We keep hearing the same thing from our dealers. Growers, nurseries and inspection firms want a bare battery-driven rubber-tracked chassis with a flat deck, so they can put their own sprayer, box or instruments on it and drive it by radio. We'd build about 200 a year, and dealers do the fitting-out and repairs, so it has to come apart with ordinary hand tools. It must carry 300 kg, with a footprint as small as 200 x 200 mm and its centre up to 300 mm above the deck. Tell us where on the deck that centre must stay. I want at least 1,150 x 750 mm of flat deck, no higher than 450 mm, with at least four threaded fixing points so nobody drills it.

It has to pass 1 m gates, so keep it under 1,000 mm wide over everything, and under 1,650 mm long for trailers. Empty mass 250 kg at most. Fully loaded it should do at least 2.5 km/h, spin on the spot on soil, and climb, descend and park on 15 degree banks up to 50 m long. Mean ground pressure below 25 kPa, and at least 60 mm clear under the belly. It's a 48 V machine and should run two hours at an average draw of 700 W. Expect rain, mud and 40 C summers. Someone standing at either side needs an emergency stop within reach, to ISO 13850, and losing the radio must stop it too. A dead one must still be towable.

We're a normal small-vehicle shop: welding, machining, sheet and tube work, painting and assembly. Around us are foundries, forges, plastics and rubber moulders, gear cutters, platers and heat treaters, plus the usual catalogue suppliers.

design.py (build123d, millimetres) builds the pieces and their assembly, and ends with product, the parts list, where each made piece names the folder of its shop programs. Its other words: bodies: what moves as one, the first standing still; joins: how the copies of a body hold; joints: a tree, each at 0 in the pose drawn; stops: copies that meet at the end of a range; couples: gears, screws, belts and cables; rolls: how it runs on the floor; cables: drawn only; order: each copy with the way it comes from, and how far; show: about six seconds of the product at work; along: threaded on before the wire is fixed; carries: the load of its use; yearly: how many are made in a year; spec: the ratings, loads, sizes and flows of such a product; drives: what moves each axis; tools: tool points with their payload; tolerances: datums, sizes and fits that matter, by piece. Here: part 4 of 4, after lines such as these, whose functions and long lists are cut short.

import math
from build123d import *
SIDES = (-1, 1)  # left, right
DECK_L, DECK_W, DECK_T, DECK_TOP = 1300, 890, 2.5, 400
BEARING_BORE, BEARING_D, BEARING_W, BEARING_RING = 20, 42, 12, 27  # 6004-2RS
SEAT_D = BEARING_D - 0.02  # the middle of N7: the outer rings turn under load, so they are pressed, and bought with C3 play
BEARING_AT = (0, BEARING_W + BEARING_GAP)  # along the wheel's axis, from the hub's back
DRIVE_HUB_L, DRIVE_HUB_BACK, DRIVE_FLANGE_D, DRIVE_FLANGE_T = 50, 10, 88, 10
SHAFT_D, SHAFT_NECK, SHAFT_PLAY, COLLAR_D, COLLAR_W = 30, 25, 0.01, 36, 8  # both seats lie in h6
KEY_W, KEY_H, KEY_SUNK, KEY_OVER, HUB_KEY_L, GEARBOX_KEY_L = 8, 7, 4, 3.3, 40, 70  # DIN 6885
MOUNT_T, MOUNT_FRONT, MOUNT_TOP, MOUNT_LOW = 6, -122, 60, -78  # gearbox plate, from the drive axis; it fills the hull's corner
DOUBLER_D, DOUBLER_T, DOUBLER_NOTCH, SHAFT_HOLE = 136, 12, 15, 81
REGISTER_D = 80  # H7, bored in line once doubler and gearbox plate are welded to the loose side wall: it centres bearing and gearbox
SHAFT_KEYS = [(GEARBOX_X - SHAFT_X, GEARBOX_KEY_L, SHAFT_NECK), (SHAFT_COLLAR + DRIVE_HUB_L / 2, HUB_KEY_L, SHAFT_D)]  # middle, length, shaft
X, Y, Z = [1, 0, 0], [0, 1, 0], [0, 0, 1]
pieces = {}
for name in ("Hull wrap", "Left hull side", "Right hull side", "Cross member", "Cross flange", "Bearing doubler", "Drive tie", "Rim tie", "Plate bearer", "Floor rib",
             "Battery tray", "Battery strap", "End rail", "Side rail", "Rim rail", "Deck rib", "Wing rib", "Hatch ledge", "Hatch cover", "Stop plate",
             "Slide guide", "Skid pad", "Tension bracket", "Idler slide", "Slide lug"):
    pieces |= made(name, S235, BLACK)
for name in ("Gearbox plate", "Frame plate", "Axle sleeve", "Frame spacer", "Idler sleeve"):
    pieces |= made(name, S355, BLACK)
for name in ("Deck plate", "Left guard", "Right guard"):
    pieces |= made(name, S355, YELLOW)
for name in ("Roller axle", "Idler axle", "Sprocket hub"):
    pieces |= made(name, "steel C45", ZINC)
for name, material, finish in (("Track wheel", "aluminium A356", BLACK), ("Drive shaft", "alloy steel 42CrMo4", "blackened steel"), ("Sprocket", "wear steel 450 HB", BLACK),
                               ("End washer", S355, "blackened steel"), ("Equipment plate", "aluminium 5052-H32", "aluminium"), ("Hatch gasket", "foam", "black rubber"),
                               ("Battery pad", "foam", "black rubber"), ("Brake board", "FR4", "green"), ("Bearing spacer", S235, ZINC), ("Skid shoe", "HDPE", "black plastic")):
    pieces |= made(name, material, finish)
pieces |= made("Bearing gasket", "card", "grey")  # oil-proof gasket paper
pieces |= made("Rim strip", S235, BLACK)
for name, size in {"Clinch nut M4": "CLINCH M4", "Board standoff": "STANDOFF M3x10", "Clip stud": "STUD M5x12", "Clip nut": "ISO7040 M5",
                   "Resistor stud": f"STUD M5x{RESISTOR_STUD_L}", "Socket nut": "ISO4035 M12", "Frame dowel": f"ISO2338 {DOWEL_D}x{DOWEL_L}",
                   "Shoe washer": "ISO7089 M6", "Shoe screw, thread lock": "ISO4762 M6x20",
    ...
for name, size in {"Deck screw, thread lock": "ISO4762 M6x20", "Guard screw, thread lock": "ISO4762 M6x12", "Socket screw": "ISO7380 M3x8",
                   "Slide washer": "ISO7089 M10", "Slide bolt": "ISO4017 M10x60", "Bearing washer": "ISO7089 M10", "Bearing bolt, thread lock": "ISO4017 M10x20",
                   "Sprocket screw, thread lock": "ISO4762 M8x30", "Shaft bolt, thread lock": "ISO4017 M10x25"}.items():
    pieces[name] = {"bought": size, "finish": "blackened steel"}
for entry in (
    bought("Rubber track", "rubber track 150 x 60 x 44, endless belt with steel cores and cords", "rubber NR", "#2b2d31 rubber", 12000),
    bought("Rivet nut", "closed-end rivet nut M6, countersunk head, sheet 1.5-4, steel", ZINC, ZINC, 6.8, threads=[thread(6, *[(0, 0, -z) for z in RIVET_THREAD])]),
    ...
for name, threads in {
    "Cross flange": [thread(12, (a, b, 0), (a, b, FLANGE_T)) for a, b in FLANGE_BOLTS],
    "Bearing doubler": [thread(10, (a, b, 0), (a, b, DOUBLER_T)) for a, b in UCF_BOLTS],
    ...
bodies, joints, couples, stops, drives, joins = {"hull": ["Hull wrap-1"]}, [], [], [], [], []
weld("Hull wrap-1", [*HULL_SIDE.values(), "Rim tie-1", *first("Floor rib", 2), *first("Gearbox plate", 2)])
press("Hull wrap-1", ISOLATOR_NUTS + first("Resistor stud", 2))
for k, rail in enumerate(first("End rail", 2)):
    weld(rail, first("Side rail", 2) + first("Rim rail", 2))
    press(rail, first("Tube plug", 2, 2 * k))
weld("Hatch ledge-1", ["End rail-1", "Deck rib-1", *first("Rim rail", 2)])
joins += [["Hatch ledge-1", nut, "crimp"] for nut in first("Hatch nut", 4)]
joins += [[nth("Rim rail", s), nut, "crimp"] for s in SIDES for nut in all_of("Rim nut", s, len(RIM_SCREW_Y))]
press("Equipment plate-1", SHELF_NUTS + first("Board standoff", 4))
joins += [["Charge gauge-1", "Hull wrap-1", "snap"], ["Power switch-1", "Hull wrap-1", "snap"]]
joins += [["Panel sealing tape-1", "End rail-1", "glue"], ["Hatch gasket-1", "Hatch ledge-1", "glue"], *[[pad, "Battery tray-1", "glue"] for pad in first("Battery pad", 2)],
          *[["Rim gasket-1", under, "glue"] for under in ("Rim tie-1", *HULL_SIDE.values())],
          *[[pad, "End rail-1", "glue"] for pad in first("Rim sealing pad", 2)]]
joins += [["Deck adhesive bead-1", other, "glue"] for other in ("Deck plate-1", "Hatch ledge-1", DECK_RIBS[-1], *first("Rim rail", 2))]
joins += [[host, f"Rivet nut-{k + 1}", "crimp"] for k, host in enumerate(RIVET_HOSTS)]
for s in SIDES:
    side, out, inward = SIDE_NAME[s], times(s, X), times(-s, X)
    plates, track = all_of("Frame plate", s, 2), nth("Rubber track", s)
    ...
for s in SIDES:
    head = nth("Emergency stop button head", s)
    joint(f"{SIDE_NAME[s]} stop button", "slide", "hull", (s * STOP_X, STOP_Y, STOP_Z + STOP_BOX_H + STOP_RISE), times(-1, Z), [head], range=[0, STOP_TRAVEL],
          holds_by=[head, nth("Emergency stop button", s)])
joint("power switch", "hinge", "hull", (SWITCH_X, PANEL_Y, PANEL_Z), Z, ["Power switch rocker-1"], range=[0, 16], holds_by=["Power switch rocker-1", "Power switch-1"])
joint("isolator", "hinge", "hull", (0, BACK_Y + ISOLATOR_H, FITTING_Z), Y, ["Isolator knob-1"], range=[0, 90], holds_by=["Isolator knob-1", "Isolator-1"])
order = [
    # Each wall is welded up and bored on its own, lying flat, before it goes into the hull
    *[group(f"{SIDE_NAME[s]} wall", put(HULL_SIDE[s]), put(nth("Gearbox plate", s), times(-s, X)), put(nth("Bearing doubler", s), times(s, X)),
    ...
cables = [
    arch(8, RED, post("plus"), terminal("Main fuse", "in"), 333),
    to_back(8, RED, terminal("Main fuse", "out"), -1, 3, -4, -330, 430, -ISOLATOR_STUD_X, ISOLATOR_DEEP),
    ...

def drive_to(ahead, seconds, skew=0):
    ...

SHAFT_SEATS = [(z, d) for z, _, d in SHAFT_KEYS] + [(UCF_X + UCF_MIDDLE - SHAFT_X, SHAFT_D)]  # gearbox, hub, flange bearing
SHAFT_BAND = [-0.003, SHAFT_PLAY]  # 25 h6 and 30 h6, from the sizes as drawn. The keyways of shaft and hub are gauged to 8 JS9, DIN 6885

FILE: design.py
# The shaft is gas-nitrided once its fillet is ground; its seats are ground to size after that, clear of the fillet

product = {
    "name": "Rubber tracked vehicle chassis, outdoor carrier robot",
    "yearly": 200,
    "pieces": pieces,
    "bodies": bodies,
    "joins": joins,
    "joints": joints,
    "stops": stops,
    "couples": couples,
    "drives": drives,
    "rolls": {"along": Y, "wheels": []},
    "tools": [{"on": "Deck plate-1", "at": [0, -200, DECK_TOP], "payload_kg": 300}],
    "carries": [{"on": ["Deck plate-1"], "newtons": 3000}],  # on 200 x 200 or more, clear of the hatch; its centre on the centre line, from y -300 to -150 (a 200 square: -200 to -150), at most 300 above the deck; the label that marks this zone is not drawn
    "tolerances": {
        "Track wheel": {"general": "ISO 2768-mK", "features": [{"at": [0, 0, z + BEARING_W / 2], "d": SEAT_D, "size": "JS7", "ra": 1.6} for z in BEARING_AT]},
        "Drive shaft": {"general": "ISO 2768-mK", "features": [{"at": [0, SHAFT_PLAY / 2 - d / 2, z], "size": SHAFT_BAND, "ra": 0.8} for z, d in SHAFT_SEATS]
                        + [{"at": [s * KEY_W / 2, d / 2 - KEY_SUNK / 2, z], "place": 0.02} for z, _, d in SHAFT_KEYS for s in SIDES]},
        "Sprocket hub": {"general": "ISO 2768-mK", "features": [{"at": [0, 0, DRIVE_HUB_L / 2], "d": SHAFT_D, "size": "H7", "ra": 1.6}]
                         + [{"at": [s * KEY_W / 2, SHAFT_D / 2 + KEY_OVER / 2, DRIVE_HUB_L / 2], "place": 0.02} for s in SIDES]},
        **{name: {"general": "ISO 2768-mK", "features": [{"at": [0, 0, t / 2], "d": REGISTER_D, "size": "H7"}]} for name, t in (("Gearbox plate", MOUNT_T), ("Bearing doubler", DOUBLER_T))},
    },
    "cables": cables,
    "order": order,
    "show": [drive_to(800, 1.8), drive_to(800, 1, skew=400), drive_to(800, 1), drive_to(-400, 2.2), drive_to(0, 1)],
    "spec": {"grams": 213000, "volts": 48, "watts": 700, "run_hours": 2, "use": "vehicle, outdoor",
             "loads": [{"joint": "left sprocket", "newton_metres": 195}]},
}
